We make educational toys and want a walking beetle robot kit: a six-legged toy that children of 8 and up put together themselves.
It will sell through schools, museum shops and gift catalogues.

1. Volume: 50,000 kits a year.
2. A child builds it by hand, without tools. Units that need tools or solder may come ready built. It must not be possible to time the left legs wrongly against the right.
3. It walks forward on level tables and smooth floors at 80 mm/s or more, with no programming, and stays upright wherever in its step it stops.
4. Children can watch how a turning drive becomes steps.
5. A horn on the head nods as it walks and carries one pencil, 7.0 to 7.5 mm thick and 7 g.
6. It runs on two AA cells (IEC LR6, up to 14.5 mm across, 49.2 to 50.5 mm long): 3 V, about 1 W when walking. A child changes them without taking the toy apart.
7. If the legs or horn are held with the switch on, nothing may break, soften or smoke. A reversed cell, or a coin or pin dropped on the contacts, must do no harm.
8. Size: within 190 by 190 mm and 110 mm high. Mass: at most 300 g with cells.
9. A closed compartment for spare parts, at least 100 by 100 by 10 mm clear, opened by hand.
10. Indoor use. Toy safety to EN 71 and EN IEC 62115.
11. We have our own tool room, plastics, sheet-metal, printing and packing lines. Our regular suppliers cover wood, rubber, castings, turned parts, wire goods, fasteners, motors and electrical parts.

# The design

**What has to walk**

The toy may weigh 300 g; I plan for 260 g, or 2.6 N. To stay upright when stopped, it should stand on three feet at a time: the middle foot of one side with the front and rear feet of the other. The two sides must therefore stay half a turn apart. The hard load is not walking but a child holding a foot or the horn while the motor stalls.

**One motor and two cranks**

A motor for each side would drift out of step without sensors and control. One motor on a cross shaft, with opposed cranks at its ends, fixes the timing. Every coupling on that shaft is a hexagon that lacks one corner, so the cranks go on only with their pins opposed.

Six cranks, one for each leg, would need two more cross shafts and gears between them. Instead, each crank serves three legs. The middle leg rides on the crank pin, which has a 5 mm throw. The front and rear legs rock on fixed pins 26 mm ahead and behind, pulled by links. A tie link from the front pin steers the top of the middle leg. All of this lies outside the body, where a child can watch it.

With the feet under their pivots, the triangle of support is 52 × 75 / (75 + 67) = 27 mm long at the body's middle. It shifts as the legs swing, so long soles help. The middle toe is raised so that this foot stays on its heel for longer.

**Four layers in the width allowed**

Legs and links cross, so they need layers. From the inside these are: front leg; front link and rear leg; tie link and rear link; middle leg. Legs are 2.3 mm thick, links 2 mm, with 0.1 mm between layers. Hubs on the tie links and middle legs fill the empty layers and limit how far the legs lean. The front leg starts 2 mm from the box, and the studs on the crank pins end 82.7 mm from the middle, so the toy is 165 mm wide.

Links and legs join by lobed pins in keyholes, which pass only when lined up. A child pushes and turns; no screws are needed.

**Torque from two cells**

- Lifting the whole weight on one crank takes 2.6 N × 5 mm = 13 mN m.
- Skidding feet, at a friction of 0.4, give 1.04 N. The middle foot moves 5 × (13 + 54.5) / 13 = 26 mm per radian, which adds 27 mN m.

The need is about 40 mN m. A size 130 motor gives 1 mN m at 0.45 A. Three spur stages of 10:38, 10:38 and 10:42 give 60.6 to 1; at 73% efficiency the crank gets 44 mN m. A single worm of the same ratio, at perhaps 35%, would give only 21 mN m; it would need 40 / 21 = 1.9 mN m from the motor, so the toy would walk more slowly and drain its cells faster. The crank turns at about 100 rpm.

The motor pinion and output gear are nylon, the two identical cluster gears acetal. The clusters turn on 1.5 mm steel pins. Outside the motor, all other bearings are plain plastic.

**A held foot**

Through cells, fuse and leads the motor stalls at 3.5 mN m, or 0.155 N m at the crank. On a 5 mm throw that is 31 N. At the middle leg an upward push acts 23 mm outside the crank support's arch and leaves about 0.49 N m at the root of the extender's hexagonal tip. Over 14.3 mm³ that is about 34 MPa. A downward push acts 26 mm outside the saddle and makes 0.60 N m, or 42 MPa; ABS yields at 40 to 45. The pivot posts are closed tubes tied to the crank support by a rib that rises 12 mm above the deck. I estimate a similar stress there, with the pin moving about 1 mm. The tip may thus yield even at mid-stroke, so the drive needs a slip clutch (see point 7 of the check).

**The nodding horn**

An eccentric of 1.3 mm on the left extender drives an arm to a rocker with an 11.7 mm lever, which nods the horn about 15° each turn. So short a throw makes a large force when the horn is held: 0.155 / 0.0013 = 119 N at mid-stroke. The rocker's side pin therefore flares to 6.3 by 5.2 mm, and the rocker is polycarbonate: 119 × 9.2 / 21 = 52 MPa against a yield of 62. The horn's saddles are 7.8 mm wide for the pencil.

**Spares below, cells on top**

The base is a hollow box, 125 mm square and 25 mm high, with a snap-in lid. Cells inside it would sit lower, but a holder of 58.6 by 33 by 16.2 mm would take the spares' room. The holder therefore plugs into the top of the shell, where a child can reach it. This raises the centre of mass and makes the toy 97.5 mm high.

**Stall current, heat and leads**

Stalled, the circuit draws 3 V / 2.65 Ω = 1.13 A. A resettable fuse that holds 0.4 A and trips at 0.8 A opens on this, down to 0.8 × 2.65 / 2 = 1.06 V a cell. Flatter cells put at most 0.8² × 1.8 = 1.2 W into the motor, whose housing is vented.

A tripped fuse is hot, so it hangs 0.6 mm below the holder's floor. I estimate 91 °C on the shell under it. ABS softens at about 95, which would leave only 4 °C; shell and battery holder are therefore polycarbonate, which softens at about 140 °C. A partition between the plus and minus plates and fins under the floor keep pins and coins from bridging the poles. The plus button lies behind lips that a cell's pip can pass but its flat end cannot.

Six leads of 26 AWG meet at three coil terminals in the deck, which pinch tinned ends without solder. The leads run outside the shell; a clip on the left side base holds two of them down. A slide switch is the only control.

**Moulding and push fits**

At 50,000 a year, 29 different pieces are injection moulded, most in ABS. That asks for draft, walls of about 1.2 to 2 mm, cored pins, and windows through which the mould forms undersides without slides. Most push fits grip by small crush ribs or by the corners of hexagonal pegs, which tolerate mould variation better than plain round fits. The cell contacts are stamped from 0.25 mm steel and nickel plated; the cell springs and terminals are coiled.

**Building and service**

The gearmotor, holder and switch come ready built. The child builds each side on its leg base. Until its retainer is on, the crank slides inward, so that links can be turned home before its pin enters them. Gearmotor and horn drop into the motor base, the arm and extenders follow, and the shell closes over them. The two sides push on, the chassis presses into the deck, and switch, holder, terminals and leads come last. Cells lift out from above.

**Check against the brief**

1. Volume: moulding, stamping and coiling suit it; press hours for 43 × 50,000 = 2.15 million mouldings a year have to be worked out.
2. No tools: met in layout; push forces for a child's hands to be tested. Crank timing: a wrongly turned hexagon is blocked by about 0.4 mm at one corner; whether a child can force it on is to be tested.
3. Speed: an estimated 67 mm a turn at 100 rpm gives 112 mm/s; to be tested. Upright at every stop: to be tested; I expect under 2° of pitch.
4. Visible stepping: met. The gears themselves are hidden in a white case.
5. Horn and pencil: met in geometry, 7.8 mm saddles for 7.5 mm at most; nodding under load to be tested.
6. Cells: two of 14.5 mm fit at 15.7 mm pitch, and the springs take up 49.2 to 50.5 mm; lifting them past their catches by hand is to be tested. Power: 0.3 A × 3 V = 0.9 W expected; to be tested.
7. Held legs or horn: not met yet. The extender's tip can reach yield at mid-stroke, and near the ends of a stroke the crank and eccentric can push harder than at the middle. Already 45° from mid-stroke a stall gives 42 × 1.41 = 59 MPa in the extender's tip and 52 × 1.41 = 73 MPa in the rocker's side pin, both past yield. Before release the drive needs a slip clutch ahead of the cross shaft, which the model below doesn't have. Its place in the gear train has to be worked out, and a slip torque above the 40 mN m of walking that keeps the extender's tip and the rocker's side pin below yield all round the turn. The clutch's torque and heat with feet and horn held, above all near the ends of a stroke, the stiffer push fits in polycarbonate, whether the insulation of the leads beside a tripped fuse softens, and that no finger reaches the fuse or the hot shell under it are then to be tested. Reversed cell, coin and pin: guarded; to be tested.
8. Size: met, 151 by 165 by 97.5 mm against 190 by 190 by 110. Mass: 260 g planned against 300; the pieces have still to be summed.
9. Compartment: met, 113 by 113 mm and 13.9 mm clear at its lowest place, against 100 by 100 by 10. Opening the four latches by hand is to be tested.
10. Standards: to be tested.

Weak spots still open: an adult's full push can bend the horn, which needs a stiffer section unless the buyer rules such a push out; a box corner may come within about 2 mm of the floor with all play taken up, so rugs are out; and the leads are exposed to pulling, so they need more clips or a cover.

design.py (build123d, millimetres) builds the pieces and their assembly, and ends with product, the parts list, where each made piece names the folder of its shop programs. Its other words: bodies: what moves as one, the first standing still; joins: how the copies of a body hold; joints: a tree, each at 0 in the pose drawn; holds_by: the pair that keeps a setting, or hand, or load; flexible: thin and springy; stops: copies that meet at the end of a range; loops: pins that close a linkage; couples: gears, screws, belts and cables; cables: drawn only; order: each copy with the way it comes from, and how far; show: about six seconds of the product at work; prop: only held or worked on; yearly: how many are made in a year; spec: the ratings, loads, sizes and flows of such a product; drives: what moves each axis; tools: tool points with their payload; balances: it walks, flies, swims or balances. Part 1 of 3:

FILE: design.py
import functools
import math
from bisect import bisect
from itertools import accumulate

from build123d import *

# The head points to -x and the beetle's left side lies toward -y. Heights are measured from the deck.

DRAFT, RIB_DRAFT, SHUT_DRAFT = 1, 0.6, 3
CRUSH, CRUSH_R = 0.2, 0.35  # push fits grip by ribs in the socket or by a peg's six corners: their interference across, and a rib's radius
SLIP, PATTERN_SLIP = 0.06, 0.16  # room between the ribs, for one plug and for a set of them
GRIP, LAND, LEAD_IN = 0.02, 2.9, 0.4  # interference of a round seat; the parallel part of a long plug; the chamfer at a mouth

# Base box
BASE, BASE_R, BASE_WALL = 125, 8, 2
BASE_LOW, BORDER, BEVEL, DECK_UNDER = -25, -0.5, 5.5, -2.3
PANEL, PANEL_EAR_D, PANEL_EAR_AT = 100.6, 9.8, 49.8
HOLE_D, HOLE_PITCH = 4.5, 11
HOLE_ROW = 4 * HOLE_PITCH
TROUGH_OUT, TROUGH_IN, TROUGH_R, TROUGH_WALL = 39.6, 27, 4, 1.6
TROUGH_DEPTH, SPRUE_AT = 8, (12, 0)
FLUTES, FLUTE_W, FLUTE_DEPTH, FLUTE_START, FLUTE_END = (-31, -22.3, 22.3, 31), 4.5, 0.5, 52, -11
RECESS_X, RECESS_LOW = 59.1, -19
RECESS = [(RECESS_LOW, 7.5), (-16.5, 9.8), (0, 12.8)]  # height, half width
LATCH_W, LATCH_Z, BARB, LATCH_PLAY = 10, -22, 0.8, 0.25
LID_T, LID_PLAY, LID_RIBS = 1.5, 0.2, (-38, 38)
HOOK_ROOM = 1  # a niche under each recess: the hook has 1.3 to swing back in, and needs 0.65
SPRING_L, SPRING_W, SPRING_GAP = 48, 1.8, 1.3  # each hook stands on a bar that a slot frees from the lid

# Red chassis
PLATE, RIB, PEG_L = 1.6, 1.4, 3
MOTOR_BASE_X, MOTOR_BASE_Y, TAIL_Y, TAIL_FROM = 50, 25, 20, {-1: 29.5, 1: 39}
POCKET_H, POCKET_PLAY, CRADLES = 11, 0.1, (0, 30)
STANDOFFS, STANDOFF_D = [(-26.6, -10.5), (-26.6, 10.5), (20.7, -18.5), (20.7, 18.5)], 5.6
STANDOFF_H = 22
CROSS_RIB_H, TEE_X, TEE_Y = 9, (-30, -18.5), 17.6
SEAT_FRONT, SEAT_T = -46.9, 2.8
PILOT_W, PILOT_L, PILOT_PLAY = 8, 3, 0.3  # a tab of each leg base lies in a notch of the motor base and keeps it level on its crank
LEG_BASE_X, LEG_BASE_Y = (-31, 48), (25.5, 57)
POST_FOOT_R, POST_TOP_R, POST_FOOT_Y, POST_TOP_Y, POST_WALL = 5, 3.8, 45.2, 50.3, 1.4
POST_FRONT, POST_RIB_H = 1.2, 12  # a wall closes each post's outer side to a tube, and a deep rib ties it to the crank support
SUPPORT_Y, SUPPORT_T, SUPPORT_R, SUPPORT_BORE = 47.3, 3.1, 6.9, 8.6
CLIPS, CLIP_W, CLIP_H = [(-24.3, 30), (9.8, 31)], 3.8, 8
MOTOR_BASE_PEGS = [(x * HOLE_ROW, y * HOLE_PITCH) for x in (-1, 1) for y in (-1, 1)]
LEG_BASE_PEGS = [(-HOLE_PITCH, HOLE_ROW), (HOLE_PITCH, HOLE_ROW)]

# Walking linkage
AXIS_Z, PIVOT_X, THROW, CRANK_ANGLE = 22, 26, 5, -82
LEG_PITCH, SHORT_LINK, LONG_LINK = 13, 26.5, 29
LEG_T, SHIN_T, LINK_T, LAYER_GAP, EDGE_R = 2.3, 2, 2, 0.1, 0.5
LEG_HUB_D, LEG_HUB_L, TIE_HUB_D = 10, 2.8, 8.6  # hubs on the inner faces of the middle legs and the tie links
# Inner faces of the legs and of the layers of links. The middle foot passes the rear one 5 apart and the front one 7.1; in their play it swings 2.2, they 1.5 and 2.2.
FRONT_Y = BASE / 2 + 2  # at the end of its play the front leg leans 1.7 toward the box
LAYER = [FRONT_Y + LEG_T + LAYER_GAP + k * (LINK_T + LAYER_GAP) for k in range(3)]
REAR_Y, MIDDLE_Y = LAYER[1] - LAYER_GAP - LEG_T, LAYER[2] + LEG_HUB_L
CRANK_END = MIDDLE_Y + LEG_T + LAYER_GAP
PIN_D, EYE_D, LOBE_L, LOBE_W, LOBE_T, KEY_PLAY = 4.3, 4.5, 7.4, 2.6, 1.3, 0.4
CRANK_PIN_D, CRANK_EYE_D = 4.45, 4.65  # at the root of the drafted pin, where the links run
LINK_R, LINK_WAIST = 4.9, 1.8
TIE_END_W, TIE_END_R = 8, 3.5  # the tie link's pin end is oval: it swings past the rear link in the same layer
THIGH_R, THIGH_END, KNEE = 5.8, -14.5, -18.3
SHIN_FRONT = [(-3.9, -13), (-8.6, -30.2), (-6.6, -33.6), (-10.1, -40), (-7.5, -46)]
SHIN_REAR = [(4.8, -13), (6.5, -27), (8.2, -38), (7.4, -43), (4, -47)]
FOOT = [(4.6, -44), (-2, -42.2), (-9, -43.2), (-14.8, -46.8), (-18.1, -51.2), (-18.4, -53.6), (-16, -54.7), (-10.8, -52.9), (-5, -51.4)]
MIDDLE_FOOT = [*FOOT[:2], (-9, -42.6), (-15, -45.2), (-18.6, -48.8), (-19, -51.2), (-16.6, -52.2), (-11, -51.3), (-5, -50.8)]
HEEL, HEEL_R = (2.8, -49.4), 5.1
HEEL_BEVEL, HEEL_LAND = 25, 0.95  # the middle heel is bevelled on its inner face and wipes the rear toe aside if the legs bend
STUD_D, STUD_L, COLLAR_D, COLLAR_T = 2.2, 4, 5.6, 2.4

# Shaft line: distances from the middle of the body
STUB_HEX, TIP_HEX, CORE_D = 4.6, 5.2, 2
BLUNT = 0.45
STUB = {-1: (14.3, 20.2), 1: (9.9, 16.4)}
EXTENDER_D, EXTENDER_END, TIP_L = 8.4, 37.2, 10.8
ECCENTRIC, ECCENTRIC_D, ECCENTRIC_L, ECCENTRIC_PHASE, FLANGE_D, FLANGE_T = 1.3, 11, 4, 240, 16.4, 1.4
CRANK_HEX, CRANK_HEX_L, BARREL_D, BARREL_BORE, WEB_R, WEB_T = 7.4, 6, 8.5, 4.6, 4.6, 2.5
RETAINER_D, RETAINER_T = 12, 2.8

# Horn drive
ARM_L, ARM_T, ARM_Y, ARM_R, ARM_END_R, RING_D, RING_T = 35.5, 2, 14.3, 8.1, 3.8, 14.7, 3.9
GUIDE_AT, GUIDE_D, GUIDE_Y, SLOT_L, SLOT_W = 13.1, 2.8, 18, 8.8, 4.8
TRUNNION, TRUNNION_D, TRUNNION_Y = (-40.5, 9), 4.2, 12
LEVER, SIDE_PIN_D, SIDE_PIN_Y = 11.7, 3.6, 17.8
PIN_ROOT, PIN_NECK, HEAD_CORE, PIN_CORE = (6.3, 5.2), (4.7, 4.3), (4.2, 3), (2.3, 10)
ROCKER_HALF, ROCKER_RIM, ROCKER_WEB, HUB_R, LEVER_R = 5.7, 1.4, 1.6, 5, 4
PAD, PAD_HALF, HORN_TILT = (-34.8, 12.5), 4.25, 10  # from the trunnions
NECK_UNDER, NECK_OVER = [(-31.5, -2), (-17, -7.1)], [(-25, 5.6), (-16, 3.4)]
BUFFER_X, BUFFER_Z, BUFFER_Y = -19.5, (-0.5, 6.2), 9.5
KEY_D, KEY_L, KEY_W, KEY_H = 3.9, 6.6, 1.6, 5
HORN_HALF, BAR_HALF, BAR_H, BAR_FLAT, HORN_WALL = 26.4, 5.8, 7, 9, 1.5
WAIST_HALF, WAIST_L = 5.2, 11
FORK_W, FORK_HALF, FORK_Z, SADDLE_D = 6, 8.4, 15, 7.8
PRONG = [(15, 2.6, 8.4, 3), (19, 3.6, 8.3, 2.8), (24, 4.4, 8, 2.5), (27.6, 4.7, 7.7, 2.2), (29.6, 5.4, 7, 1.2)]  # height, inner and outer x, half thickness

# Gearmotor
MODULE, PINION_Z, WHEEL_Z, OUTPUT_Z, SHIFT, BACKLASH, MESH_PLAY = 0.5, 10, 38, 42, 0.3, 0.08, 0.02
RATIO, EFFICIENCY = (WHEEL_Z / PINION_Z) ** 2 * OUTPUT_Z / PINION_Z, 0.73
TRAIN_SLOPE = -8
WHEEL_T, CLUSTER_L, OUTPUT_T, PINION_L, END_PLAY = 1.8, 6.4, 4, 3.7, 0.2
WEB_RECESS, OUTPUT_RECESS = (2.4, 7.4, 0.6), (8.3, 1.6)  # radii and depth
GEAR_A_Y, GEAR_B_Y, OUTPUT_Y, PINION_Y = -11.2, -8.4, -5.9, -11.3  # left faces
AXLE_D, AXLE_L, AXLE_Y, AXLE_BOSS_D, SHAFT_D, SHAFT_BOSS_D = 1.5, 16, -13.9, 3.5, 5.6, 8.6
CASE_X, CASE_Z, CASE_WALL, CASE_SPLIT, CASE_Y = (-15.3, 48.8), (5.5, 34.6), 1.4, -1.9, {-1: -13.1, 1: 9.6}
CASE_CORNERS = (5, 8, 14, 9)
SCREWS, SCREW_SEAT, SPIGOT_D, SPIGOT_L = [(-11, 9.8), (35, 30.4)], 3, 3.9, 1
VENT_W, VENT_L = 2.2, 8
THRUST_D, SOCKET_AT, SOCKET_D, SOCKET_Y = 16, (11, 20.5), 9, 17.8
MOTOR_D, MOTOR_FLATS, MOTOR_L, MOTOR_Y, MOTOR_SHAFT_D = 20.1, 15.1, 25, -4.1, 2  # can motor, size 130
MOTOR_NOSE, MOTOR_TAIL, MOTOR_SHAFT_L, TAG_X, TAG_Z, TAG_L = (6.15, 1.7), (9.9, 2.3), 9.4, 7.4, 2.2, 3.6
MOTOR_RIBS = [(-90, MOTOR_FLATS / 2, 10.7), (0, MOTOR_D / 2, 11.4), (90, MOTOR_FLATS / 2, 11.1)]  # direction, radius of the can, outer end

# Shell: sections as x, half width, height, fullness
SHELL_ROWS = [(-48.5, 12, 18, 3.6), (-47, 15.5, 23.5, 3.6), (-44, 19, 29, 3.7), (-39, 22, 33.5, 3.8), (-32, 23.5, 36, 4), (-24, 24, 37, 4.3), (-15, 24, 37.5, 4.5),
              (3, 24.3, 39, 4.8), (22, 24.7, 40.2, 5.2), (36, 24.7, 40.2, 5.2), (45, 23.7, 38.5, 5), (51, 21.5, 35.5, 5), (55, 18, 30.5, 5), (56.5, 14, 25, 5)]
SHELL_WALL, SHELL_DRAFT = 1.5, 1.5
SKIRT_HALF, SKIRT_FRONT, SKIRT_R = 25.4, -49.6, 17
LEDGE = [(-56, 11), (-43, 11), (-36, 8.5), (-22, 12), (12.5, 11.5), (24, 27), (43, 29.8)]
TAIL_CUT = [(33, 0), (33.7, 13), (40, 22.5), (41, 28), (90, 29.5), (90, 0)]
HOOD_X, HOOD_HALF, HOOD_H, MOUTH_HALF, MOUTH_H = (-52, -41), 8.2, 21, 6.6, 18
EYE_AT, EYE_POD_R, LENS_R = (-47.3, 12, 14.5), 4.7, 2.8
CHEEK_AT, CHEEK_R, CHEEK_END, CHEEK_HALF, CHEEK_H = (-23.5, 3), 29.3, -31, 30.6, 6.5
FEELER_R, FEELER_D, FEELER_SPAN, BEADS = 27, 2.8, (112, 160), (128, 136, 145)
CREST_X, CREST_HALF, CREST_H = (-45, -33), 8.2, 35.2
BANDS, TAIL_SEAM, SHAFT_SLOT, LINE_W, LINE_DEPTH = (-18, -14), 30.5, 9.2, 0.7, 0.35
SOCKETS_X, SOCKETS_Y, SOCKET_BORE, SOCKET_BOSS_D, SOCKET_TOP = (3, 33), 14.5, 4, 6.8, 41.5
SHELL_POST_D, HOLD_DOWNS, KEEPER_END = 5.2, (-2, 22), -39.8
GUSSET_LOW, RELIEF_LOW, TAIL_OVAL = 28.5, 20.5, (40, 17.5)
PANEL_LINES = [  # right half of the moulded relief on the back
    [(-33, -0.1), (-33, 7.5), (-30, 7.5), (-30, -0.1)], [(-27.5, -0.1), (-27.5, 8), (-24.5, 8), (-24.5, -0.1)],
    [(-22.5, -0.1), (-22.5, 1.2), (-20.5, 1.2), (-20.5, 3.4), (-22.5, 3.4), (-22.5, 5.8), (-20.5, 5.8), (-20.5, 8), (-22.5, 8), (-22.5, 9.3)],
    [(-20, 11.6), (-29, 11.4), (-37, 10.8), (-43, 9.8), (-46.8, 9.2)], [(-20, 13.6), (-29, 13.4), (-36, 12.8), (-42, 11.9), (-46.2, 11.1)],
    [(-45.3, 13), (-41, 14), (-35, 15.6), (-28, 16.2), (-28, 18.5)], [(-46.1, -0.1), (-46, 4), (-45.3, 7.7)],
    [(-10.5, -0.1), (-10.5, 7), (-8, 7), (-6.2, 4.5), (-6.2, -0.1)], [(-12.5, 9.3), (-7, 9.3), (-4.2, 5.6), (-4.2, -0.1)],
    [(-4.5, 11.6), (-9, 11.6), (-11.5, 13.6), (-8.5, 16.4), (-4.5, 16.4)], [(-2, -0.1), (-2, 5.5), (3, 9), (20, 9)], [(-2.3, 11), (-2.3, 18)],
    [(8, 13), (26, 13)], [(8, 16.5), (18, 16.5)], [(33, 6), (46, 6), (46, -0.1)], [(38, 10), (46, 10)], [(38, 14), (45, 14)]]

# Battery holder for two AA cells (IEC LR6: 14.5 across at most, 49.2 to 50.5 long)
CELL_D, CELL_L, CELL_PITCH = 14.3, 50.3, 15.7
HOLDER_X, HOLDER_LOW, HOLDER_H, HOLDER_L, HOLDER_W, HOLDER_WALL = 8, 43.8, 16.2, 58.6, 33, 1.2
BILGE, HOLDER_NOTCH, CELL_Z = (4, 5.5), (14.5, 16.5, 2.2), 8.5
CONTACT_SLOT, LIP_T, LIP_FROM, LIP_H = 1, 1.15, 4.6, 14.6
PARTITION_T, SCREEN_Y = 1.3, -22  # between plus and minus the partition rises to the rim, so that no pin lies on both plates ahead of the fuse
BACK_AT, BACK_W, BACK_H = 2.3, 1.2, 11  # two ribs on the end wall back each contact against the cell's spring, where a slot of the strip's width can't be moulded
REST_X, REST_HALF, REST_LOW = 8, 5, -3.65  # a rib that lands on the shell when a cell is pressed in
CATCH_X, CATCH_LOW, CATCH_HALF = 14.3, 11.8, 6  # a catch on each long wall reaches 0.7 over its cell
WINDOW_HALF, WINDOW_H = 7.2, 7.5
CONTACT_T, CONTACT_HALF, CONTACT_TOP, CONTACT_R, TAB_W, TAB_END, TAB_HOLE = 0.25, 5.8, 5.5, 4, 2.6, -11.4, 1.5
BUTTON_D, BUTTON_H, CONTACT_STEEL = 3.4, 0.5, "steel DC01"
CELL_SPRING = dict(wire=0.45, outer=5, active_coils=2.5, free_length=6.1)  # 1.8 N/mm: 3.5 N on the shortest cell, 5.8 on the longest
CRIMP_TAB, CRIMP_SLANT, CRIMP_AT = dict(w=1.6, l=1.3, rise=90), 120, 2.6  # two tabs on a slant are crimped on the spring's end coil
BARB_TAB, BARB_AT = dict(w=1.2, l=2.4, angle=0, rise=-26), 4
FUSE_D, FUSE_T, FUSE_PITCH, FUSE_WIRE, FUSE_STUB = 7.4, 3, 5.1, 0.5, 8.5  # radial resettable fuse
FUSE_SEAT, GUARD_T, GUARD_H = (4.9, -10.5), 1.2, 3.6  # its place under the floor, and the walls that part the poles so that no coin or pin bridges them
FUSE_AIR = 0.6  # the disc runs hot when it trips, so it hangs free
LOOP_AT, LOOP_D, LOOP_WRAP, LOOP_BEND, LOOP_GRIP, TOOTH_AT = 11.5, 1.8, 220, 0.6, 0.05, 2.6  # a loop in its long leg is pressed over a peg, between two teeth
NIP_X, NIP_W, NIP_Y = 10.9, 1.05, (-13, -8)  # a slot that grips both leads

# Switch
SWITCH_L, SWITCH_W, SWITCH_R, SWITCH_LOW, SWITCH_WALL, TRAY_H, COVER_H = 38, 11.4, 4.5, 43.3, 1.2, 7.2, 3.5
SLIDE_BODY, SLIDE_Z, SLIDE_TRAVEL, SLIDE_LEVER, LUG_PITCH, LUG_L = (6.4, 15, 5.4), 3.95, 3, 2.4, 4.5, 2.4
COVER_PINS, COVER_PIN_D, KNOB_D, KNOB_H = [(2.6, -9.9), (2.6, 9.9)], 2, 5.6, 4.4
KNOB_Z = TRAY_H + COVER_H + 0.3

# Spring terminals and leads
TERMINALS = [(-HOLE_ROW, -HOLE_ROW), (-HOLE_ROW, -3 * HOLE_PITCH), (HOLE_ROW, HOLE_ROW)]  # the third stands in a notch of the right leg base
COIL_WIRE, COIL_LOW = 0.6, -3.3  # close wound, with 1.4 N of initial tension: two turns pinch a tinned end with 3 to 5 N
COIL = [(0, 1.7), (1.5, 2), (5, 2), (5.5, 2.15), (6, 2.4), (6.5, 2.65), (7, 2.85), (10.5, 2.75), (13, 2.6), (15.5, 2.4), (18, 2.2), (19.5, 2.05), (21, 1.9)]  # turns, radius
LEAD_D = 1.2

# Pencil, the payload
PENCIL_D, PENCIL_Y, POINT_L, LEAD_L, FERRULE_L, ERASER_L = 7.2, (-52, 57), 13, 4, 13, 5.5

CUT, KEEP = Mode.SUBTRACT, Mode.INTERSECT
ON_FLOOR = (Align.CENTER, Align.CENTER, Align.MIN)


# ---------------------------------------------------------------- geometry of the mechanism

def lean(height, angle=DRAFT):
    return height * math.tan(math.radians(angle))


def polar(start, length, angle):
    return (start[0] + length * math.cos(math.radians(angle)), start[1] + length * math.sin(math.radians(angle)))


def bearing(start, end):
    return math.degrees(math.atan2(end[1] - start[1], end[0] - start[0]))


def elbow(pivot, arm, other, link, way):
    """The direction of an arm on its pivot, whose end a link ties to the other point."""
    span = math.dist(pivot, other)
    return bearing(pivot, other) + way * math.degrees(math.acos((arm ** 2 + span ** 2 - link ** 2) / (2 * arm * span)))


OUTPUT, FRONT_PIVOT, REAR_PIVOT = (0, AXIS_Z), (-PIVOT_X, AXIS_Z), (PIVOT_X, AXIS_Z)
CRANK = {-1: CRANK_ANGLE, 1: CRANK_ANGLE + 180}
CRANK_PIN = {s: polar(OUTPUT, THROW, a) for s, a in CRANK.items()}
FRONT = {s: elbow(FRONT_PIVOT, LEG_PITCH, c, SHORT_LINK, 1) for s, c in CRANK_PIN.items()}
MIDDLE = {s: elbow(c, LEG_PITCH, FRONT_PIVOT, LONG_LINK, -1) % 360 for s, c in CRANK_PIN.items()}
REAR = {s: elbow(REAR_PIVOT, LEG_PITCH, c, LONG_LINK, -1) % 360 for s, c in CRANK_PIN.items()}
FRONT_TOP = {s: polar(FRONT_PIVOT, LEG_PITCH, a) for s, a in FRONT.items()}
MIDDLE_TOP = {s: polar(CRANK_PIN[s], LEG_PITCH, a) for s, a in MIDDLE.items()}
REAR_TOP = {s: polar(REAR_PIVOT, LEG_PITCH, a) for s, a in REAR.items()}
DECK = HEEL_R - polar(CRANK_PIN[-1], math.hypot(*HEEL), bearing((0, 0), HEEL) + MIDDLE[-1] - 90)[1]  # the left middle heel stands on the floor

RING = polar(OUTPUT, ECCENTRIC, CRANK_ANGLE + ECCENTRIC_PHASE)
LEVER_ANGLE = elbow(TRUNNION, LEVER, RING, ARM_L, 1)
SIDE_PIN = polar(TRUNNION, LEVER, LEVER_ANGLE)
GUIDE = polar(OUTPUT, GUIDE_AT, bearing(OUTPUT, polar(TRUNNION, LEVER, elbow(TRUNNION, LEVER, OUTPUT, ARM_L, 1))))
HORN_FOOT = (TRUNNION[0] + PAD[0], TRUNNION[1] + PAD[1])

GEAR_B = polar(OUTPUT, MODULE * (OUTPUT_Z + PINION_Z) / 2 + MESH_PLAY, TRAIN_SLOPE)
GEAR_A = polar(GEAR_B, MODULE * (WHEEL_Z + PINION_Z) / 2 + MESH_PLAY, TRAIN_SLOPE)
MOTOR = polar(GEAR_A, MODULE * (WHEEL_Z + PINION_Z) / 2 + MESH_PLAY, TRAIN_SLOPE)


# ---------------------------------------------------------------- sketches and drafted features

def oblong(x0, x1, y0, y1, r=0):
    with BuildSketch() as s:
        with Locations(((x0 + x1) / 2, (y0 + y1) / 2)):
            RectangleRounded(abs(x1 - x0), abs(y1 - y0), r) if r else Rectangle(abs(x1 - x0), abs(y1 - y0))
    return s.sketch


def centred(length, width, r=0):
    return oblong(-length / 2, length / 2, -width / 2, width / 2, r)


def discs(d, *places):
    with BuildSketch() as s:
        with Locations(*(places or [(0, 0)])):
            Circle(d / 2)
    return s.sketch


def hexagon(flats, *places):
    with BuildSketch() as s:
        with Locations(*(places or [(0, 0)])):
            RegularPolygon(flats / 2, 6, major_radius=False)
    return s.sketch


def blunted(flats):
    """A hexagon that lacks its corner on the x axis."""
    with BuildSketch() as s:
        add(hexagon(flats))
        add(oblong(flats / math.sqrt(3) - BLUNT, flats, -flats, flats), mode=CUT)
    return s.sketch


def cornered(bore, *places):
    """The section of pegs whose six corners are crushed in a round hole."""
    return hexagon((bore + CRUSH) * math.cos(math.radians(30)), *places)


def square(flats):
    return centred(flats, flats)


def slot(length, width, at=(0, 0), angle=0):
    with BuildSketch() as s:
        with Locations(at):
            SlotOverall(length, width, rotation=angle)
    return s.sketch


def socket(shape, width, *places, slip=SLIP, count=3, turn=90):
    """The section of round, square or hexagonal holes with crush ribs, for plugs of that width."""
    with BuildSketch() as s:
        add(shape(width + slip, *places))
        with Locations(*(places or [(0, 0)])):
            with PolarLocations((width - CRUSH) / 2 + CRUSH_R, count, turn):
                Circle(CRUSH_R, mode=CUT)
    return s.sketch


def outline(points, radii=0):
    """A closed polygon; radii rounds all corners, or each by its own."""
    radii = radii if isinstance(radii, (list, tuple)) else [radii] * len(points)
    corners = list(zip(points, radii))
    if sum(a[0] * b[1] - b[0] * a[1] for a, b in zip(points, points[1:] + points[:1])) < 0:
        corners.reverse()
    with BuildSketch() as s:
        Polygon(*[p for p, r in corners], align=None)
        for p, r in corners:
            if r:
                fillet(s.vertices().sort_by_distance((*p, 0))[0], r)
    return s.sketch


def draw(sketch, z0, z1, draft=DRAFT, mode=Mode.ADD, on=Plane.XY):
    """Extrudes the sketch from z0 to z1, up or down; its sides lean in by the draft on the way."""
    with BuildPart(mode=Mode.PRIVATE) as feature:
        extrude(sketch, abs(z1 - z0), dir=(0, 0, 1), taper=draft)
        if z1 < z0:
            mirror(about=Plane.XY, mode=Mode.REPLACE)
    add(feature.part.moved(Location(on) * Pos(0, 0, z0)), mode=mode)


def across(sketch, y0, y1, draft=0, mode=Mode.ADD):
    """The same across the body, for a sketch in x and z."""
    draw(sketch, -y0, -y1, draft, mode, Plane.XZ)


def blend(*levels, mode=Mode.ADD, ruled=True):
    """Lofts through (sketch, height) pairs."""
    loft([sketch.face().moved(Pos(0, 0, z)) for sketch, z in levels], ruled=ruled, mode=mode)


def peg(sketch, z0, z1, lead=0.35):
    """A parallel peg whose end has a lead-in."""
    neck = z1 - math.copysign(lead, z1 - z0)
    draw(sketch, z0, neck, 0)
    draw(sketch, neck, z1, 40)


def drafted_pin(d, at, z0, z1, lead=LEAD_IN):
    """A round pin with draft, whose end has a lead-in."""
    neck = z1 - lead
    draw(discs(d, at), z0, neck, RIB_DRAFT)
    draw(discs(d - 2 * lean(neck - z0, RIB_DRAFT), at), neck, z1, 40)


def plug(sketch, z0, z1, mode=Mode.ADD):
    """A long plug, or its socket: a parallel land that grips, then draft."""
    land = z0 + math.copysign(LAND, z1 - z0)
    draw(sketch, z0, land, 0, mode)
    draw(sketch, land, z1, DRAFT * (0.75 if mode == CUT else 1), mode)


def keyhole(eye=EYE_D, at=(0, 0), angle=0):
    with BuildSketch() as s:
        with Locations(at):
            Circle(eye / 2)
            SlotOverall(LOBE_L + KEY_PLAY, LOBE_W + KEY_PLAY, rotation=angle)
    return s.sketch


def lobes(at, angle=0):
    with BuildSketch() as s:
        with Locations(at):
            Circle(PIN_D / 2)
            SlotOverall(LOBE_L, LOBE_W, rotation=angle)
    return s.sketch


# ---------------------------------------------------------------- base box

def base_form(inset, top):
    """The box with its bevel, made smaller by the inset."""
    shoulder = BORDER - BEVEL - 0.4 * inset
    drawn_in = inset + lean(shoulder - BASE_LOW)
    with BuildPart() as p:
        draw(centred(BASE - 2 * inset, BASE - 2 * inset, BASE_R - inset), BASE_LOW, shoulder)
        draw(centred(BASE - 2 * drawn_in, BASE - 2 * drawn_in, BASE_R - drawn_in), shoulder, top, 45)
    return p.part


def side_recess(wall):
    with BuildPart() as p:
        levels = [(z - wall * share, half + wall) for (z, half), share in zip(RECESS, (1, 0.4, 0))]
        blend(*[(oblong(RECESS_X - wall - lean(z - levels[0][0]), BASE, -half, half, 1.5 + wall), z) for z, half in levels])
    return p.part


def latch_window():
    with BuildPart() as p:
        draw(oblong(RECESS_X, BASE / 2 + 2, -LATCH_W / 2 - 0.3, LATCH_W / 2 + 0.3), RECESS_LOW, LATCH_Z, SHUT_DRAFT)
    return p.part


@functools.cache
def base_room():
    with BuildPart() as p:
        add(base_form(BASE_WALL, DECK_UNDER))
        bulge = side_recess(BASE_WALL)
        with BuildPart(mode=Mode.PRIVATE) as ribs:
            for y in LID_RIBS:
                draw(oblong(BASE / 2 - 5, BASE / 2, y - 0.8, y + 0.8), DECK_UNDER, BASE_LOW + LID_T, RIB_DRAFT)
        with BuildPart(mode=Mode.PRIVATE) as niche:
            draw(oblong(RECESS_X - HOOK_ROOM, RECESS_X + HOOK_ROOM, -LATCH_W / 2 - 0.05, LATCH_W / 2 + 0.05), LATCH_Z, RECESS_LOW, RIB_DRAFT)
        with PolarLocations(0, 4):
            add(bulge, mode=CUT)
            add(niche.part)
            add(ribs.part, mode=CUT)
        for s in (-1, 1):
            reach = TROUGH_OUT + TROUGH_WALL
            draw(oblong(-reach, reach, s * (TROUGH_IN - TROUGH_WALL), s * reach, TROUGH_R + TROUGH_WALL), 0, -TROUGH_DEPTH - TROUGH_WALL, mode=CUT)
    return p.part


def make_base():
    steps = [k * HOLE_PITCH for k in range(-4, 5)]
    holes = [(x, y) for x in steps for y in steps if HOLE_ROW in (abs(x), abs(y))]
    with BuildPart() as flutes:
        for y in FLUTES:
            with BuildPart():
                draw(slot(20, FLUTE_W, (FLUTE_START + 10, y)), 0, FLUTE_END - 1, RIB_DRAFT)
                draw(slot(20, FLUTE_W - 0.1, (y, FLUTE_END + 10), 90), FLUTE_START - 1, BASE, 0, KEEP, Plane.YZ)
        add(base_form(FLUTE_DEPTH, BORDER - FLUTE_DEPTH), mode=CUT)
    recess, window = side_recess(0), latch_window()
    with BuildPart() as p:
        add(base_form(0, BORDER))
        with BuildSketch(Plane.XY.offset(BORDER)):
            Rectangle(PANEL, PANEL)
            with GridLocations(2 * PANEL_EAR_AT, 2 * PANEL_EAR_AT, 2, 2):
                Circle(PANEL_EAR_D / 2)
        extrude(amount=-BORDER)
        add(base_room(), mode=CUT)
        with PolarLocations(0, 4):
            add(recess, mode=CUT)
            add(window, mode=CUT)
            add(flutes.part, mode=CUT)
        for s in (-1, 1):
            draw(oblong(-TROUGH_OUT, TROUGH_OUT, s * TROUGH_IN, s * TROUGH_OUT, TROUGH_R), 0, -TROUGH_DEPTH, mode=CUT)
        draw(discs(HOLE_D, *holes), 0, DECK_UNDER, 0, CUT)
        draw(discs(HOLE_D + 0.6, *holes), 0, -0.3, 45, CUT)
    return p.part


LID_HALF, CATCH_Z = BASE / 2 - BASE_WALL - LID_PLAY, LATCH_Z + LATCH_PLAY - BASE_LOW


def make_lid():
    top = RECESS_LOW - 0.4 - BASE_LOW
    with BuildPart() as hook:
        across(outline([(LID_HALF - 1, LID_T), (LID_HALF, LID_T), (LID_HALF, CATCH_Z), (LID_HALF + BARB, CATCH_Z), (LID_HALF + BARB, CATCH_Z + 0.5),
                        (LID_HALF, top), (LID_HALF - 0.9, top)]), -LATCH_W / 2 + 0.3, LATCH_W / 2 - 0.3)
        draw(oblong(LID_HALF - 3, LID_HALF + 3, -LATCH_W / 2 + 0.4, LATCH_W / 2 - 0.4), LID_T, top, mode=KEEP)
    with BuildPart() as gap:
        draw(slot(SPRING_L, SPRING_GAP, (LID_HALF - SPRING_W - SPRING_GAP / 2, 0), 90), 0, LID_T, 0)
    with BuildPart() as p:
        draw(centred(2 * LID_HALF, 2 * LID_HALF, BASE_R - BASE_WALL), 0, LID_T, 0)
        with PolarLocations(0, 4):
            add(hook.part)
            add(gap.part, mode=CUT)
        draw(discs(12, (LID_HALF + 2, 47)), 0, LID_T, 0, CUT)  # finger notch
    return p.part


# ---------------------------------------------------------------- red chassis

def deck_pegs(places):
    peg(cornered(HOLE_D, *places), 0, -PEG_L)
    draw(discs(CORE_D, *places), -PEG_L, 0, 0, CUT)


def pilot(play):
    """The tab of the right leg base, with its nose tapered; with play, the notch for it."""
    half, root, nose = (PILOT_W + play) / 2, LEG_BASE_Y[0], MOTOR_BASE_Y - PILOT_L - play
    return outline([(-half, root), (-half, nose + 1.4), (0.8 - half, nose), (half - 0.8, nose), (half, nose + 1.4), (half, root)])


def standoff_cores():
    with BuildPart() as p:
        draw(discs(STANDOFF_D - 2.2, *STANDOFFS), 0, STANDOFF_H - STUD_L - 0.6, RIB_DRAFT)
    return p.part


def make_motor_base():
    X, Y = MOTOR_BASE_X, MOTOR_BASE_Y
    x0, x1 = CASE_X[0] - POCKET_PLAY, CASE_X[1] + POCKET_PLAY
    y0, y1 = CASE_Y[-1] - POCKET_PLAY, CASE_Y[1] + POCKET_PLAY
    front_row, seat_y = STANDOFFS[0][0], ROCKER_HALF + 0.25
    with BuildPart() as p:
        draw(outline([(-X, -Y), (TAIL_FROM[-1], -Y), (TAIL_FROM[-1], -TAIL_Y), (X - 3, -TAIL_Y), (X + 0.5, -15), (X + 0.5, 15), (X - 3, TAIL_Y), (TAIL_FROM[1], TAIL_Y), (TAIL_FROM[1], Y), (-X, Y)],
                     [14, 1, 3, 1, 1, 1, 1, 3, 1, 14]), 0, PLATE, 0)
        draw(discs(6, SPRUE_AT), 0, PLATE, 0, CUT)  # clears the base's sprue mark
        for turn in (0, 180):
            draw(pilot(PILOT_PLAY).moved(Rot(0, 0, turn)), 0, PLATE, 0, CUT)
        # pocket of the gearmotor, low where the motor cup passes
        draw(oblong(x0 - RIB, x1 + RIB, y0 - RIB, y1 + RIB, 1.5), PLATE, POCKET_H, RIB_DRAFT)
        spread = lean(POCKET_H - PLATE, RIB_DRAFT)
        draw(oblong(x0 - spread, x1 + spread, y0 - spread, y1 + spread, 0.3), POCKET_H, PLATE, RIB_DRAFT, CUT)
        mouth = spread + LEAD_IN
        draw(oblong(x0 - mouth, x1 + mouth, y0 - mouth, y1 + mouth, 0.8), POCKET_H, POCKET_H - LEAD_IN - 0.1, 45, CUT)
        draw(oblong(MOTOR[0] - 12.5, X + 5, -4, Y), POCKET_H, CASE_Z[0] + 1.5, SHUT_DRAFT, CUT)
        for x in CRADLES:
            draw(oblong(x - RIB / 2, x + RIB / 2, y0 - 0.5, y1 + 0.5), PLATE, CASE_Z[0], RIB_DRAFT)
        # seats of the rocker
        seat_top = TRUNNION[1] + TRUNNION_D / 2
        for s in (-1, 1):
            draw(oblong(SEAT_FRONT, front_row, s * seat_y, s * (seat_y + RIB + 0.4)), PLATE, seat_top - 0.2, RIB_DRAFT)
            draw(oblong(SEAT_FRONT - 0.05, TRUNNION[0] + 6, s * (seat_y - 0.05), s * (seat_y + SEAT_T)), PLATE, seat_top, RIB_DRAFT)
            draw(oblong(front_row, x0 - RIB / 2, s * 4.2, s * (4.2 + RIB)), PLATE, 7, RIB_DRAFT)
        across(slot(20, TRUNNION_D + 0.25, (TRUNNION[0], TRUNNION[1] + 10 - TRUNNION_D / 2 - 0.12), 90), -9, 9, mode=CUT)
        across(outline([(TRUNNION[0] + k * (TRUNNION_D / 2 + out), seat_top - drop) for k, out, drop in ((-1, 0.6, 0), (-1, 0, 0.8), (1, 0, 0.8), (1, 0.6, 0))]), -9, 9, mode=CUT)
        # cross rib, with a tee beneath the pivot arm
        draw(oblong(front_row - RIB / 2, front_row + RIB / 2, -TEE_Y, STANDOFFS[1][1]), PLATE, CROSS_RIB_H, RIB_DRAFT)
        draw(oblong(*TEE_X, -TEE_Y - RIB / 2, -TEE_Y + RIB / 2), PLATE, CROSS_RIB_H, RIB_DRAFT)
        # standoffs of the shell
        draw(discs(STANDOFF_D + 0.4, *STANDOFFS), PLATE, STANDOFF_H, RIB_DRAFT)
        for (x, y), wall in zip(STANDOFFS[2:], (y0 - RIB / 2, y1 + RIB / 2)):
            draw(oblong(x - RIB / 2, x + RIB / 2, y, wall), PLATE, CROSS_RIB_H, RIB_DRAFT)
        add(standoff_cores(), mode=CUT)
        plug(socket(hexagon, STUD_D, *STANDOFFS, slip=PATTERN_SLIP), STANDOFF_H, STANDOFF_H - STUD_L - 1, CUT)
        deck_pegs(MOTOR_BASE_PEGS)
    return p.part


POST_FACE = LEG_BASE_Y[1] - 0.2  # the outer side of the posts, at the height of the pins
PIVOTS = [(-PIVOT_X, FRONT_Y - LAYER_GAP, LAYER[2]), (PIVOT_X, REAR_Y - LAYER_GAP, LAYER[1])]  # x, shoulder, underside of the head


def post_form(x, shoulder, wall):
    """A pivot post with its round back, or with a wall the room in it."""
    top_r, end = POST_TOP_R - wall, shoulder - wall
    foot_r, foot_z = POST_FOOT_R - wall, PLATE
    with BuildPart() as p:
        blend(*[(outline([(x - r, y - r), (x + r, y - r), (x + r, out), (x - r, out)], [r - 0.01, r - 0.01, 0, 0]), z)
                for r, y, out, z in ((foot_r, POST_FOOT_Y, end + lean(AXIS_Z - foot_z), foot_z), (top_r, POST_TOP_Y, end, AXIS_Z))])
        with BuildSketch(Plane.XY.offset(AXIS_Z)):
            add(outline([(x, POST_TOP_Y - top_r), (x + top_r, POST_TOP_Y - top_r), (x + top_r, end), (x, end)], [0, top_r - 0.01, 0, 0]))
        revolve(axis=Axis((x, 0, AXIS_Z), (0, -1, 0)), revolution_arc=180)
        if wall:
            draw(outline([(x - foot_r, POST_FOOT_Y - foot_r), (x + foot_r, POST_FOOT_Y - foot_r), (x + foot_r, POST_FACE), (x - foot_r, POST_FACE)], [foot_r - 0.01, foot_r - 0.01, 0, 0]), PLATE, 0, 0)
    return p.part


def post_room(x, shoulder):
    """The room in a post and in its arm, parted by the post's outer wall."""
    foot, top = POST_FACE - lean(AXIS_Z, SHUT_DRAFT), AXIS_Z + POST_TOP_R
    wall = outline([(foot - POST_FRONT, 0), (foot, 0), (foot + lean(top, SHUT_DRAFT), top), (foot - POST_FRONT - lean(top, RIB_DRAFT), top)])
    with BuildPart() as p:
        add(post_form(x, shoulder, POST_WALL))
        draw(wall, x - POST_FOOT_R, x + POST_FOOT_R, 0, CUT, Plane.YZ)
    return p.part


def under_pin(x):
    """The room beneath a pivot pin, outside its post."""
    with BuildPart() as p:
        draw(oblong(x - 7, x + 7, POST_FACE - lean(AXIS_Z, SHUT_DRAFT), CRANK_END + 4), 0, AXIS_Z, SHUT_DRAFT)
    return p.part


def support_window():
    """The room under the arch of the crank support."""
    r = SUPPORT_BORE / 2
    with BuildPart() as p:
        with BuildSketch(Plane.XZ.offset(-SUPPORT_Y + 2)):
            with Locations(OUTPUT):
                Circle(r)
            Polygon((-r - lean(AXIS_Z, SHUT_DRAFT), 0), (r + lean(AXIS_Z, SHUT_DRAFT), 0), (r, AXIS_Z), (-r, AXIS_Z), align=None)
        extrude(amount=-SUPPORT_T - 5)
        draw(oblong(-9, 9, SUPPORT_Y - lean(AXIS_Z, SHUT_DRAFT), SUPPORT_Y + SUPPORT_T + 1.8), 0, AXIS_Z + r + 1, SHUT_DRAFT, KEEP)
    return p.part


def clip_window(x, y):
    """The room under the lip of a wire clip."""
    with BuildPart() as p:
        draw(oblong(x - CLIP_W / 2 - 0.5, x + CLIP_W / 2 + 0.5, LEG_BASE_Y[0] - 1, y + 0.3), 0, CLIP_H - RIB, SHUT_DRAFT)
    return p.part


def plate_tongue(side):
    """The part of the plate that lies in the motor base's notch, which is longer on the left."""
    start, y0 = TAIL_FROM[side] + 0.5, LEG_BASE_Y[0]
    draw(outline([(start, y0), (start, TAIL_Y + 0.5), (LEG_BASE_X[1], TAIL_Y + 0.5), (LEG_BASE_X[1], y0)], [0, 3.5, 1, 0]), 0, PLATE, 0)


@functools.cache
def leg_base():
    (x0, x1), (y0, y1) = LEG_BASE_X, LEG_BASE_Y
    with BuildPart() as p:
        draw(outline([(x0, y0), (x1, y0), (x1, y1), (7, y1), (5, y1 - 3), (-5, y1 - 3), (-7, y1), (x0 - 0.5, y1)],
                     [2, 0, 1.5, 2, 1, 1, 2, 0]), 0, PLATE, 0)
        draw(pilot(0), 0, PLATE, 0)
        draw(slot(15, 7, (x1, HOLE_ROW)), 0, PLATE, 0, CUT)
        draw(oblong(x1 - 7, x1 + 1, 3 * HOLE_PITCH - 3.5, 3 * HOLE_PITCH + 3.5, 0.5), 0, PLATE, 0, CUT)
        draw(oblong(-PIVOT_X, PIVOT_X, SUPPORT_Y + SUPPORT_T - RIB, SUPPORT_Y + SUPPORT_T), PLATE, POST_RIB_H, RIB_DRAFT)
        for x, shoulder, head in PIVOTS:
            add(post_form(x, shoulder, 0))
            add(under_pin(x), mode=CUT)
            across(discs(2 * POST_TOP_R - 0.1, (x, AXIS_Z)), POST_FACE - 0.5, shoulder)
            add(post_room(x, shoulder), mode=CUT)
            across(discs(PIN_D, (x, AXIS_Z)), shoulder, head)
            peg_end = head + LOBE_T - 0.4
            across(lobes((x, AXIS_Z), 90), head, peg_end)
            across(lobes((x, AXIS_Z), 90), peg_end, head + LOBE_T, 40)
        # crank support: an arch over the shaft and, beside it, a saddle beneath
        with BuildPart():
            with BuildSketch(Plane.XZ.offset(-SUPPORT_Y + 4)):
                with Locations(OUTPUT):
                    Circle(SUPPORT_R)
                Polygon((-SUPPORT_R - 0.6, PLATE), (SUPPORT_R + 0.6, PLATE), (SUPPORT_R, AXIS_Z), (-SUPPORT_R, AXIS_Z), align=None)
            extrude(amount=-SUPPORT_T - 6)
            slope = lambda z: SUPPORT_Y + lean(z - AXIS_Z, SHUT_DRAFT)
            draw(outline([(slope(0) - 1.7, 0), (SUPPORT_Y + SUPPORT_T + 0.4, 0), (SUPPORT_Y + SUPPORT_T, 30), (slope(30), 30), (SUPPORT_Y, AXIS_Z), (SUPPORT_Y - 1.7, AXIS_Z)]), -9, 9, 0, KEEP, Plane.YZ)
        for x in (-5.8, -2.3, 2.3, 5.8):
            draw(oblong(x - 0.75, x + 0.75, EXTENDER_END + CRANK_HEX_L + 0.1, SUPPORT_Y - 0.9), PLATE, AXIS_Z - (1 if abs(x) > 3 else 4.6), RIB_DRAFT)
        add(support_window(), mode=CUT)
        across(discs(SUPPORT_BORE, OUTPUT), SUPPORT_Y - 5, SUPPORT_Y + 0.1, mode=CUT)
        # wire clips
        for x, y in CLIPS:
            draw(oblong(x - CLIP_W / 2, x + CLIP_W / 2, y - 3.2, y + 1.8), PLATE, CLIP_H, RIB_DRAFT)
            draw(outline([(y + 1, PLATE), (y + 3.6, PLATE), (y + 1, CLIP_H - 1)]), x - 0.55, x + 0.55, 0, on=Plane.YZ)
            add(clip_window(x, y), mode=CUT)
        deck_pegs(LEG_BASE_PEGS)
    return p.part


def make_right_leg_base():
    with BuildPart() as p:
        add(leg_base())
        plate_tongue(1)
    return p.part


def make_left_leg_base():
    with BuildPart() as p:
        add(leg_base())
        plate_tongue(-1)
        mirror(about=Plane.XZ, mode=Mode.REPLACE)
    return p.part


# ---------------------------------------------------------------- shell

def arch(x, half, top, fullness, slope):
    """One section of the shell, standing on the deck; its flanks lean in by the slope."""
    turns = [k * math.pi / 400 for k in range(401)]
    rises = [math.sin(t) ** (2 / fullness) if 0 < k < 400 else 0 for k, t in enumerate(turns)]
    fine = [Vector(x, (half - slope * top * r) * math.copysign(abs(math.cos(t)) ** (2 / fullness), math.cos(t)), top * r) for t, r in zip(turns, rises)]
    run = [0, *accumulate((b - a).length for a, b in zip(fine, fine[1:]))]
    spots = [(bisect(run, s) - 1, s) for s in (run[-1] * k / 16 for k in range(1, 16))]
    points = [fine[0], *(fine[i] + (fine[i + 1] - fine[i]) * ((s - run[i]) / (run[i + 1] - run[i])) for i, s in spots), fine[-1]]
    ends = [Vector(0, -slope, way).normalized() * (run[-1] / 16) for way in (1, -1)]
    return Wire([Edge.make_spline(points, ends, parameters=list(range(17)), scale=False), Edge.make_line(points[-1], points[0])])


def evenly(rows, count=28):
    """Rows at even steps, on curves through the given ones that never overshoot."""
    steps = [math.hypot(b[0] - a[0], max(abs(b[1] - a[1]), abs(b[2] - a[2]))) for a, b in zip(rows, rows[1:])]
    rates = [[(v - u) / h for u, v in zip(a, b)] for a, b, h in zip(rows, rows[1:], steps)]
    slopes = [rates[0], *([2 * p * q / (p + q) if p * q > 0 else 0 for p, q in zip(a, b)] for a, b in zip(rates, rates[1:])), rates[-1]]
    out = []
    for i in range(count):
        s, k = i * sum(steps) / (count - 1), 0
        while k < len(steps) - 1 and s > steps[k]:
            s, k = s - steps[k], k + 1
        t, h = s / steps[k], steps[k]
        out.append([(1 + 2 * t) * (1 - t) ** 2 * a + t * (1 - t) ** 2 * h * p + t * t * (3 - 2 * t) * b + t * t * (t - 1) * h * q
                    for a, b, p, q in zip(rows[k], rows[k + 1], slopes[k], slopes[k + 1])])
    return out


@functools.cache
def dome(inset):
    """The beetle's back, made smaller by the inset."""
    rows, sections = evenly(SHELL_ROWS), []
    for k, (x, half, top, fullness) in enumerate(rows):
        before, after = rows[max(k - 1, 0)], rows[min(k + 1, len(rows) - 1)]
        wider, higher = (math.atan2(after[i] - before[i], after[0] - before[0]) for i in (1, 2))
        shift = inset * math.sin(higher)
        sections.append(arch(x + shift, half - inset / math.cos(wider) + shift * math.tan(wider), top - inset * math.cos(higher), fullness, lean(1, SHELL_DRAFT) / math.cos(wider)))
    return Solid.make_loft(sections)


def eye_pod(r):
    with BuildPart() as p:
        with BuildSketch(Plane.XZ):
            with BuildLine():
                Polyline((0, EYE_AT[2] + r), (0, 0), (r + lean(EYE_AT[2], 2), 0), (r, EYE_AT[2]))
                RadiusArc((r, EYE_AT[2]), (0, EYE_AT[2] + r), -r)
            make_face()
        revolve(axis=Axis.Z)
    return p.part


@functools.cache
def shell_form(inset):
    """Back, skirt, cheeks, hood, eyes and crest as one body, made smaller by the inset."""
    pod = eye_pod(EYE_POD_R - inset)
    with BuildPart() as p:
        add(dome(inset))
        with BuildPart():
            draw(oblong(SKIRT_FRONT + inset, 80, -SKIRT_HALF + inset, SKIRT_HALF - inset, SKIRT_R - inset), 0, 32)
            with BuildSketch(Plane.XZ):
                add(outline([(LEDGE[0][0], -5), *LEDGE, (LEDGE[-1][0], -5)]))
                if inset:
                    offset(amount=-inset, kind=Kind.INTERSECTION)
            extrude(amount=30, both=True, mode=KEEP)
        for s in (-1, 1):
            with BuildPart():
                draw(discs(2 * (CHEEK_R - inset), (CHEEK_AT[0], s * CHEEK_AT[1])), 0, CHEEK_H - inset, 2)
                draw(oblong(-60, CHEEK_END - inset, s * 5, s * (CHEEK_HALF - inset)), 0, CHEEK_H, 2, KEEP)
        with BuildPart() as crest:
            blend(*[(oblong(CREST_X[0] + k, CREST_X[1] - k, -CREST_HALF + k, CREST_HALF - k, 5 - k), z) for k, z in ((inset, CREST_H - 11), (inset + 1.1, CREST_H - inset))])
            fillet(crest.edges().group_by(Axis.Z)[-1], 2.8 - inset)
        if inset < SHELL_WALL:
            with BuildPart() as hood:
                draw(oblong(HOOD_X[0] + inset, HOOD_X[1], -HOOD_HALF + inset, HOOD_HALF - inset), 0, HOOD_H - inset)
                chamfer(hood.edges().group_by(Axis.Z)[-1].sort_by(Axis.X)[0], 1.8)
        with Locations(*[(EYE_AT[0], s * EYE_AT[1]) for s in (-1, 1)]):
            add(pod)
    return p.part


@functools.cache
def shell_openings():
    """Mouth, shaft slots and the opening under the tail."""
    r = SHAFT_SLOT / 2
    with BuildPart() as p:
        draw(outline([(-MOUTH_HALF - 0.3, 0), (MOUTH_HALF + 0.3, 0), (MOUTH_HALF - 0.4, MOUTH_H), (-MOUTH_HALF + 0.4, MOUTH_H)], [0, 0, 1, 1]), -90, -43, 0, on=Plane.YZ)
        across(outline([(-r - lean(AXIS_Z + r, SHUT_DRAFT), 0), (r + lean(AXIS_Z + r, SHUT_DRAFT), 0), (r, AXIS_Z + r), (-r, AXIS_Z + r)], [0, 0, r - 0.1, r - 0.1]), -60, 60)
        across(outline(TAIL_CUT, [0, 8, 8, 0, 0, 0]), -60, 60)
    return p.part

def relief():
    """The lines moulded into the back, as a flat sketch in plan."""
    with BuildSketch() as s:
        for line in PANEL_LINES:
            for a, b in zip(line, line[1:]):
                with Locations(((a[0] + b[0]) / 2, (a[1] + b[1]) / 2)):
                    SlotCenterToCenter(math.dist(a, b), LINE_W, rotation=bearing(a, b))
        with Locations(TAIL_OVAL):
            SlotOverall(6, 3.2)
            SlotOverall(6 - 2 * LINE_W, 3.2 - 2 * LINE_W, mode=CUT)
        split(bisect_by=Plane.XZ, keep=Keep.BOTTOM)
        mirror(about=Plane.XZ)
        with Locations((TAIL_SEAM - 2, 0)):
            Rectangle(LINE_W, 38)
    return s.sketch


def make_shell():
    sockets = [(x, s * SOCKETS_Y) for x in SOCKETS_X for s in (-1, 1)]
    post_low = STANDOFF_H + COLLAR_T
    with BuildPart() as grooves:
        draw(relief(), RELIEF_LOW, 45, 0)
        for x in BANDS:
            draw(oblong(x - 0.7, x + 0.7, -30, 30), 42, 12.5, RIB_DRAFT)
        add(dome(LINE_DEPTH), mode=CUT)
    with BuildPart() as inside:
        for x, y in STANDOFFS:  # the rear posts run into the flanks
            reach = 8 * (x > 0)
            draw(slot(SHELL_POST_D + 0.4 + reach, SHELL_POST_D + 0.4, (x, y + math.copysign(reach / 2, y)), 90) if reach else discs(SHELL_POST_D + 0.4, (x, y)), 42, post_low, RIB_DRAFT)
        for x, y in STANDOFFS[:2]:  # gussets tie the front posts to the flanks
            draw(oblong(x - 0.65, x + 0.65, y, math.copysign(SKIRT_HALF, y)), 42, GUSSET_LOW, RIB_DRAFT)
        plug(socket(hexagon, STUD_D, *STANDOFFS, slip=PATTERN_SLIP), post_low, 42, CUT)
        for x in HOLD_DOWNS:
            draw(oblong(x - 0.65, x + 0.65, -9, 5), 42, CASE_Z[1] + POCKET_PLAY, RIB_DRAFT)
        for s in (-1, 1):  # keepers over the trunnions
            draw(oblong(-52, KEEPER_END, s * 6.2, s * 7.9), 36, TRUNNION[1] + TRUNNION_D / 2 + 0.3, RIB_DRAFT)
        add(dome(SHELL_WALL / 2), mode=KEEP)
    with BuildPart() as feeler:
        with BuildSketch(Plane.XZ.rotated((0, 0, FEELER_SPAN[0]))):
            with Locations((FEELER_R, 0)):
                Circle(FEELER_D / 2)
        revolve(axis=Axis.Z, revolution_arc=FEELER_SPAN[1] - FEELER_SPAN[0])
        with Locations(*[polar((0, 0), FEELER_R, a) for a in BEADS]):
            Sphere(FEELER_D / 2 + 0.45)
        with Locations(polar((0, 0), FEELER_R - 0.3, FEELER_SPAN[0])):
            Sphere(FEELER_D / 2 + 0.8)
        split(bisect_by=Plane.XY, keep=Keep.TOP)
    right_feeler = feeler.part.moved(Pos(*CHEEK_AT, CHEEK_H))
    with BuildPart() as p:
        add(shell_form(0))
        add(grooves.part, mode=CUT)
        add([right_feeler, right_feeler.mirror(Plane.XZ)])
        with Locations(*[(EYE_AT[0] - 1.6, s * (EYE_AT[1] + 0.8), EYE_AT[2] + 1.5) for s in (-1, 1)]):
            Sphere(LENS_R, rotation=(0, 90, 0))
        draw(discs(SOCKET_BOSS_D, *sockets), 35, SOCKET_TOP)
        add(shell_form(SHELL_WALL), mode=CUT)
        add(inside.part)
        add(shell_openings(), mode=CUT)
        plug(socket(hexagon, SOCKET_BORE, *sockets, slip=PATTERN_SLIP), SOCKET_TOP, 35, CUT)
        draw(centred(200, 100), -1, PLATE, 0, CUT)
    return p.part


# ---------------------------------------------------------------- gearmotor

def teeth(count, shift, turn=0):
    """Involute spur teeth of 20 degrees, one of them on the x axis before the turn."""
    pitch_r, pressure = MODULE * count / 2, math.radians(20)
    base_r, root_r, tip_r = pitch_r * math.cos(pressure), pitch_r + MODULE * (shift - 1.25), pitch_r + MODULE * min(shift + 1, 1.2)
    involute = lambda a: math.tan(a) - a
    thick = MODULE * (math.pi / 2 + 2 * shift * math.tan(pressure)) - BACKLASH / 2
    half = lambda r: math.degrees(thick / 2 / pitch_r + involute(pressure) - involute(math.acos(min(base_r / r, 1))))
    start_r = max(base_r, root_r)
    flank = [start_r, (start_r + tip_r) / 2, tip_r]
    edges = []
    for k in range(count):
        at = lambda r, way, k=k: polar((0, 0), r, turn + 360 * k / count + way * half(r))
        rise, fall = [at(r, -1) for r in flank], [at(r, 1) for r in reversed(flank)]
        edges += [Edge.make_three_point_arc(*rise), Edge.make_line(rise[-1], fall[0]), Edge.make_three_point_arc(*fall), Edge.make_line(at(root_r, 1), at(root_r, -1, k + 1))]
        if start_r > root_r:
            edges += [Edge.make_line(at(root_r, -1), rise[0]), Edge.make_line(fall[-1], at(root_r, 1))]
    with BuildSketch() as s:
        add(Face(Wire(edges)))
    return s.sketch


def make_pinion():
    with BuildPart() as p:
        draw(teeth(PINION_Z, SHIFT), 0, PINION_L, 0)
        draw(socket(discs, MOTOR_SHAFT_D, slip=-GRIP), 0, PINION_L, 0, CUT)
    return p.part


def make_cluster_gear():
    with BuildPart() as p:
        draw(teeth(WHEEL_Z, -SHIFT, 180 / WHEEL_Z), 0, WHEEL_T, 0)
        draw(teeth(PINION_Z, SHIFT), WHEEL_T, CLUSTER_L, 0)
        with BuildSketch():
            Circle(WEB_RECESS[1])
            Circle(WEB_RECESS[0], mode=CUT)
        extrude(amount=WEB_RECESS[2], mode=CUT)
        draw(discs(AXLE_D + 0.12), 0, CLUSTER_L, 0, CUT)
    return p.part


def make_output_gear():
    """Its z is the body's y; seen along z, angles run the other way."""
    with BuildPart() as p:
        draw(teeth(OUTPUT_Z, -SHIFT, CRANK_ANGLE - TRAIN_SLOPE + 180 / OUTPUT_Z), OUTPUT_Y, OUTPUT_Y + OUTPUT_T, 0)
        with BuildSketch(Plane.XY.offset(OUTPUT_Y)):
            Circle(OUTPUT_RECESS[0])
        extrude(amount=OUTPUT_RECESS[1], mode=CUT)
        for s, (shoulder, end) in STUB.items():
            draw(discs(SHAFT_D + 0.2), OUTPUT_Y + 2.8, s * shoulder, RIB_DRAFT)
            plug(blunted(STUB_HEX).moved(Rot(0, 0, CRANK[s] - CRANK_ANGLE)), s * shoulder, s * end)
            draw(discs(CORE_D + 0.2), s * end, OUTPUT_Y + OUTPUT_RECESS[1] + 0.8 + s * 0.8, RIB_DRAFT, CUT)
    return p.part


def can(grow=0, at=(0, 0)):
    """The section of a size 130 motor."""
    with BuildSketch() as s:
        with Locations(at):
            Circle(MOTOR_D / 2 + grow)
            Rectangle(2 * MOTOR_D, MOTOR_FLATS + 2 * grow, mode=KEEP)
    return s.sketch


def case_frame(side):
    """Each half is built up from the split, outward; this turns the body's x and z into its own x and y."""
    return lambda point: (-side * point[0], point[1] - AXIS_Z)


def case_depth(side, y):
    return side * (y - CASE_SPLIT)


def case_form(side, inset):
    own = case_frame(side)
    (x0, x1), (z0, z1) = CASE_X, CASE_Z
    corners = [(x0 + inset, z0 + inset), (x1 - inset, z0 + inset), (x1 - inset, z1 - inset), (x0 + inset, z1 - inset)]
    with BuildPart() as p:
        draw(outline([own(c) for c in corners], [r - inset for r in CASE_CORNERS]), 0, case_depth(side, CASE_Y[side]) - inset)
        if side > 0:
            start = case_depth(side, CASE_Y[side]) - 2
            draw(can(CASE_WALL + 0.25 - inset, own(MOTOR)), start, case_depth(side, MOTOR_Y + MOTOR_L + END_PLAY) + CASE_WALL - inset, RIB_DRAFT)
    return p.part


def make_left_case():
    own, depth = case_frame(-1), lambda y: case_depth(-1, y)
    outer = depth(CASE_Y[-1])
    floor, screws = outer - CASE_WALL, [own(c) for c in SCREWS]
    with BuildPart() as p:
        add(case_form(-1, 0))
        add(case_form(-1, CASE_WALL), mode=CUT)
        draw(discs(THRUST_D), outer, depth(-STUB[-1][0] + END_PLAY), 0)
        draw(discs(GUIDE_D, own(GUIDE)), outer, depth(-GUIDE_Y))
        draw(discs(SHAFT_D + 0.25), floor, outer + 2, 0, CUT)
        for centre, y in ((GEAR_A, GEAR_A_Y), (GEAR_B, GEAR_B_Y)):
            draw(discs(AXLE_BOSS_D + 0.1, own(centre)), floor, depth(y - END_PLAY))
            draw(discs(AXLE_BOSS_D + 0.1, own(centre)), outer, depth(AXLE_Y - 0.9))
            draw(discs(AXLE_D - GRIP, own(centre)), 0, depth(AXLE_Y), 0, CUT)
            draw(discs(AXLE_D + LEAD_IN, own(centre)), depth(y - END_PLAY), depth(y - END_PLAY) + 0.3, 40, CUT)
        for angle, can_r, end in MOTOR_RIBS:  # stepped ribs: they stop the motor's face and centre its can, so that the pinion stays in mesh
            place = Pos(*own(MOTOR)) * Rot(0, 0, angle)
            draw(oblong(5, end, -0.8, 0.8).moved(place), floor, depth(MOTOR_Y - 0.1), RIB_DRAFT)
            draw(oblong(can_r + 0.04, end - 0.1, -0.65, 0.65).moved(place), depth(MOTOR_Y - 0.1), 0, RIB_DRAFT)
        draw(discs(MOTOR_SHAFT_D + 1, own(MOTOR)), floor, outer, 0, CUT)
        draw(discs(7.6, *screws), floor, 0, RIB_DRAFT)
        draw(discs(5, *screws), outer, SCREW_SEAT, RIB_DRAFT, CUT)
        draw(discs(SPIGOT_D + 0.1, screws[0]), 0, SPIGOT_L + 0.1, 0, CUT)
        draw(slot(SPIGOT_D + 0.6, SPIGOT_D + 0.1, screws[1], bearing(*screws)), 0, SPIGOT_L + 0.1, 0, CUT)
        draw(discs(2.4, *screws), 0, SCREW_SEAT, 0, CUT)
    return p.part
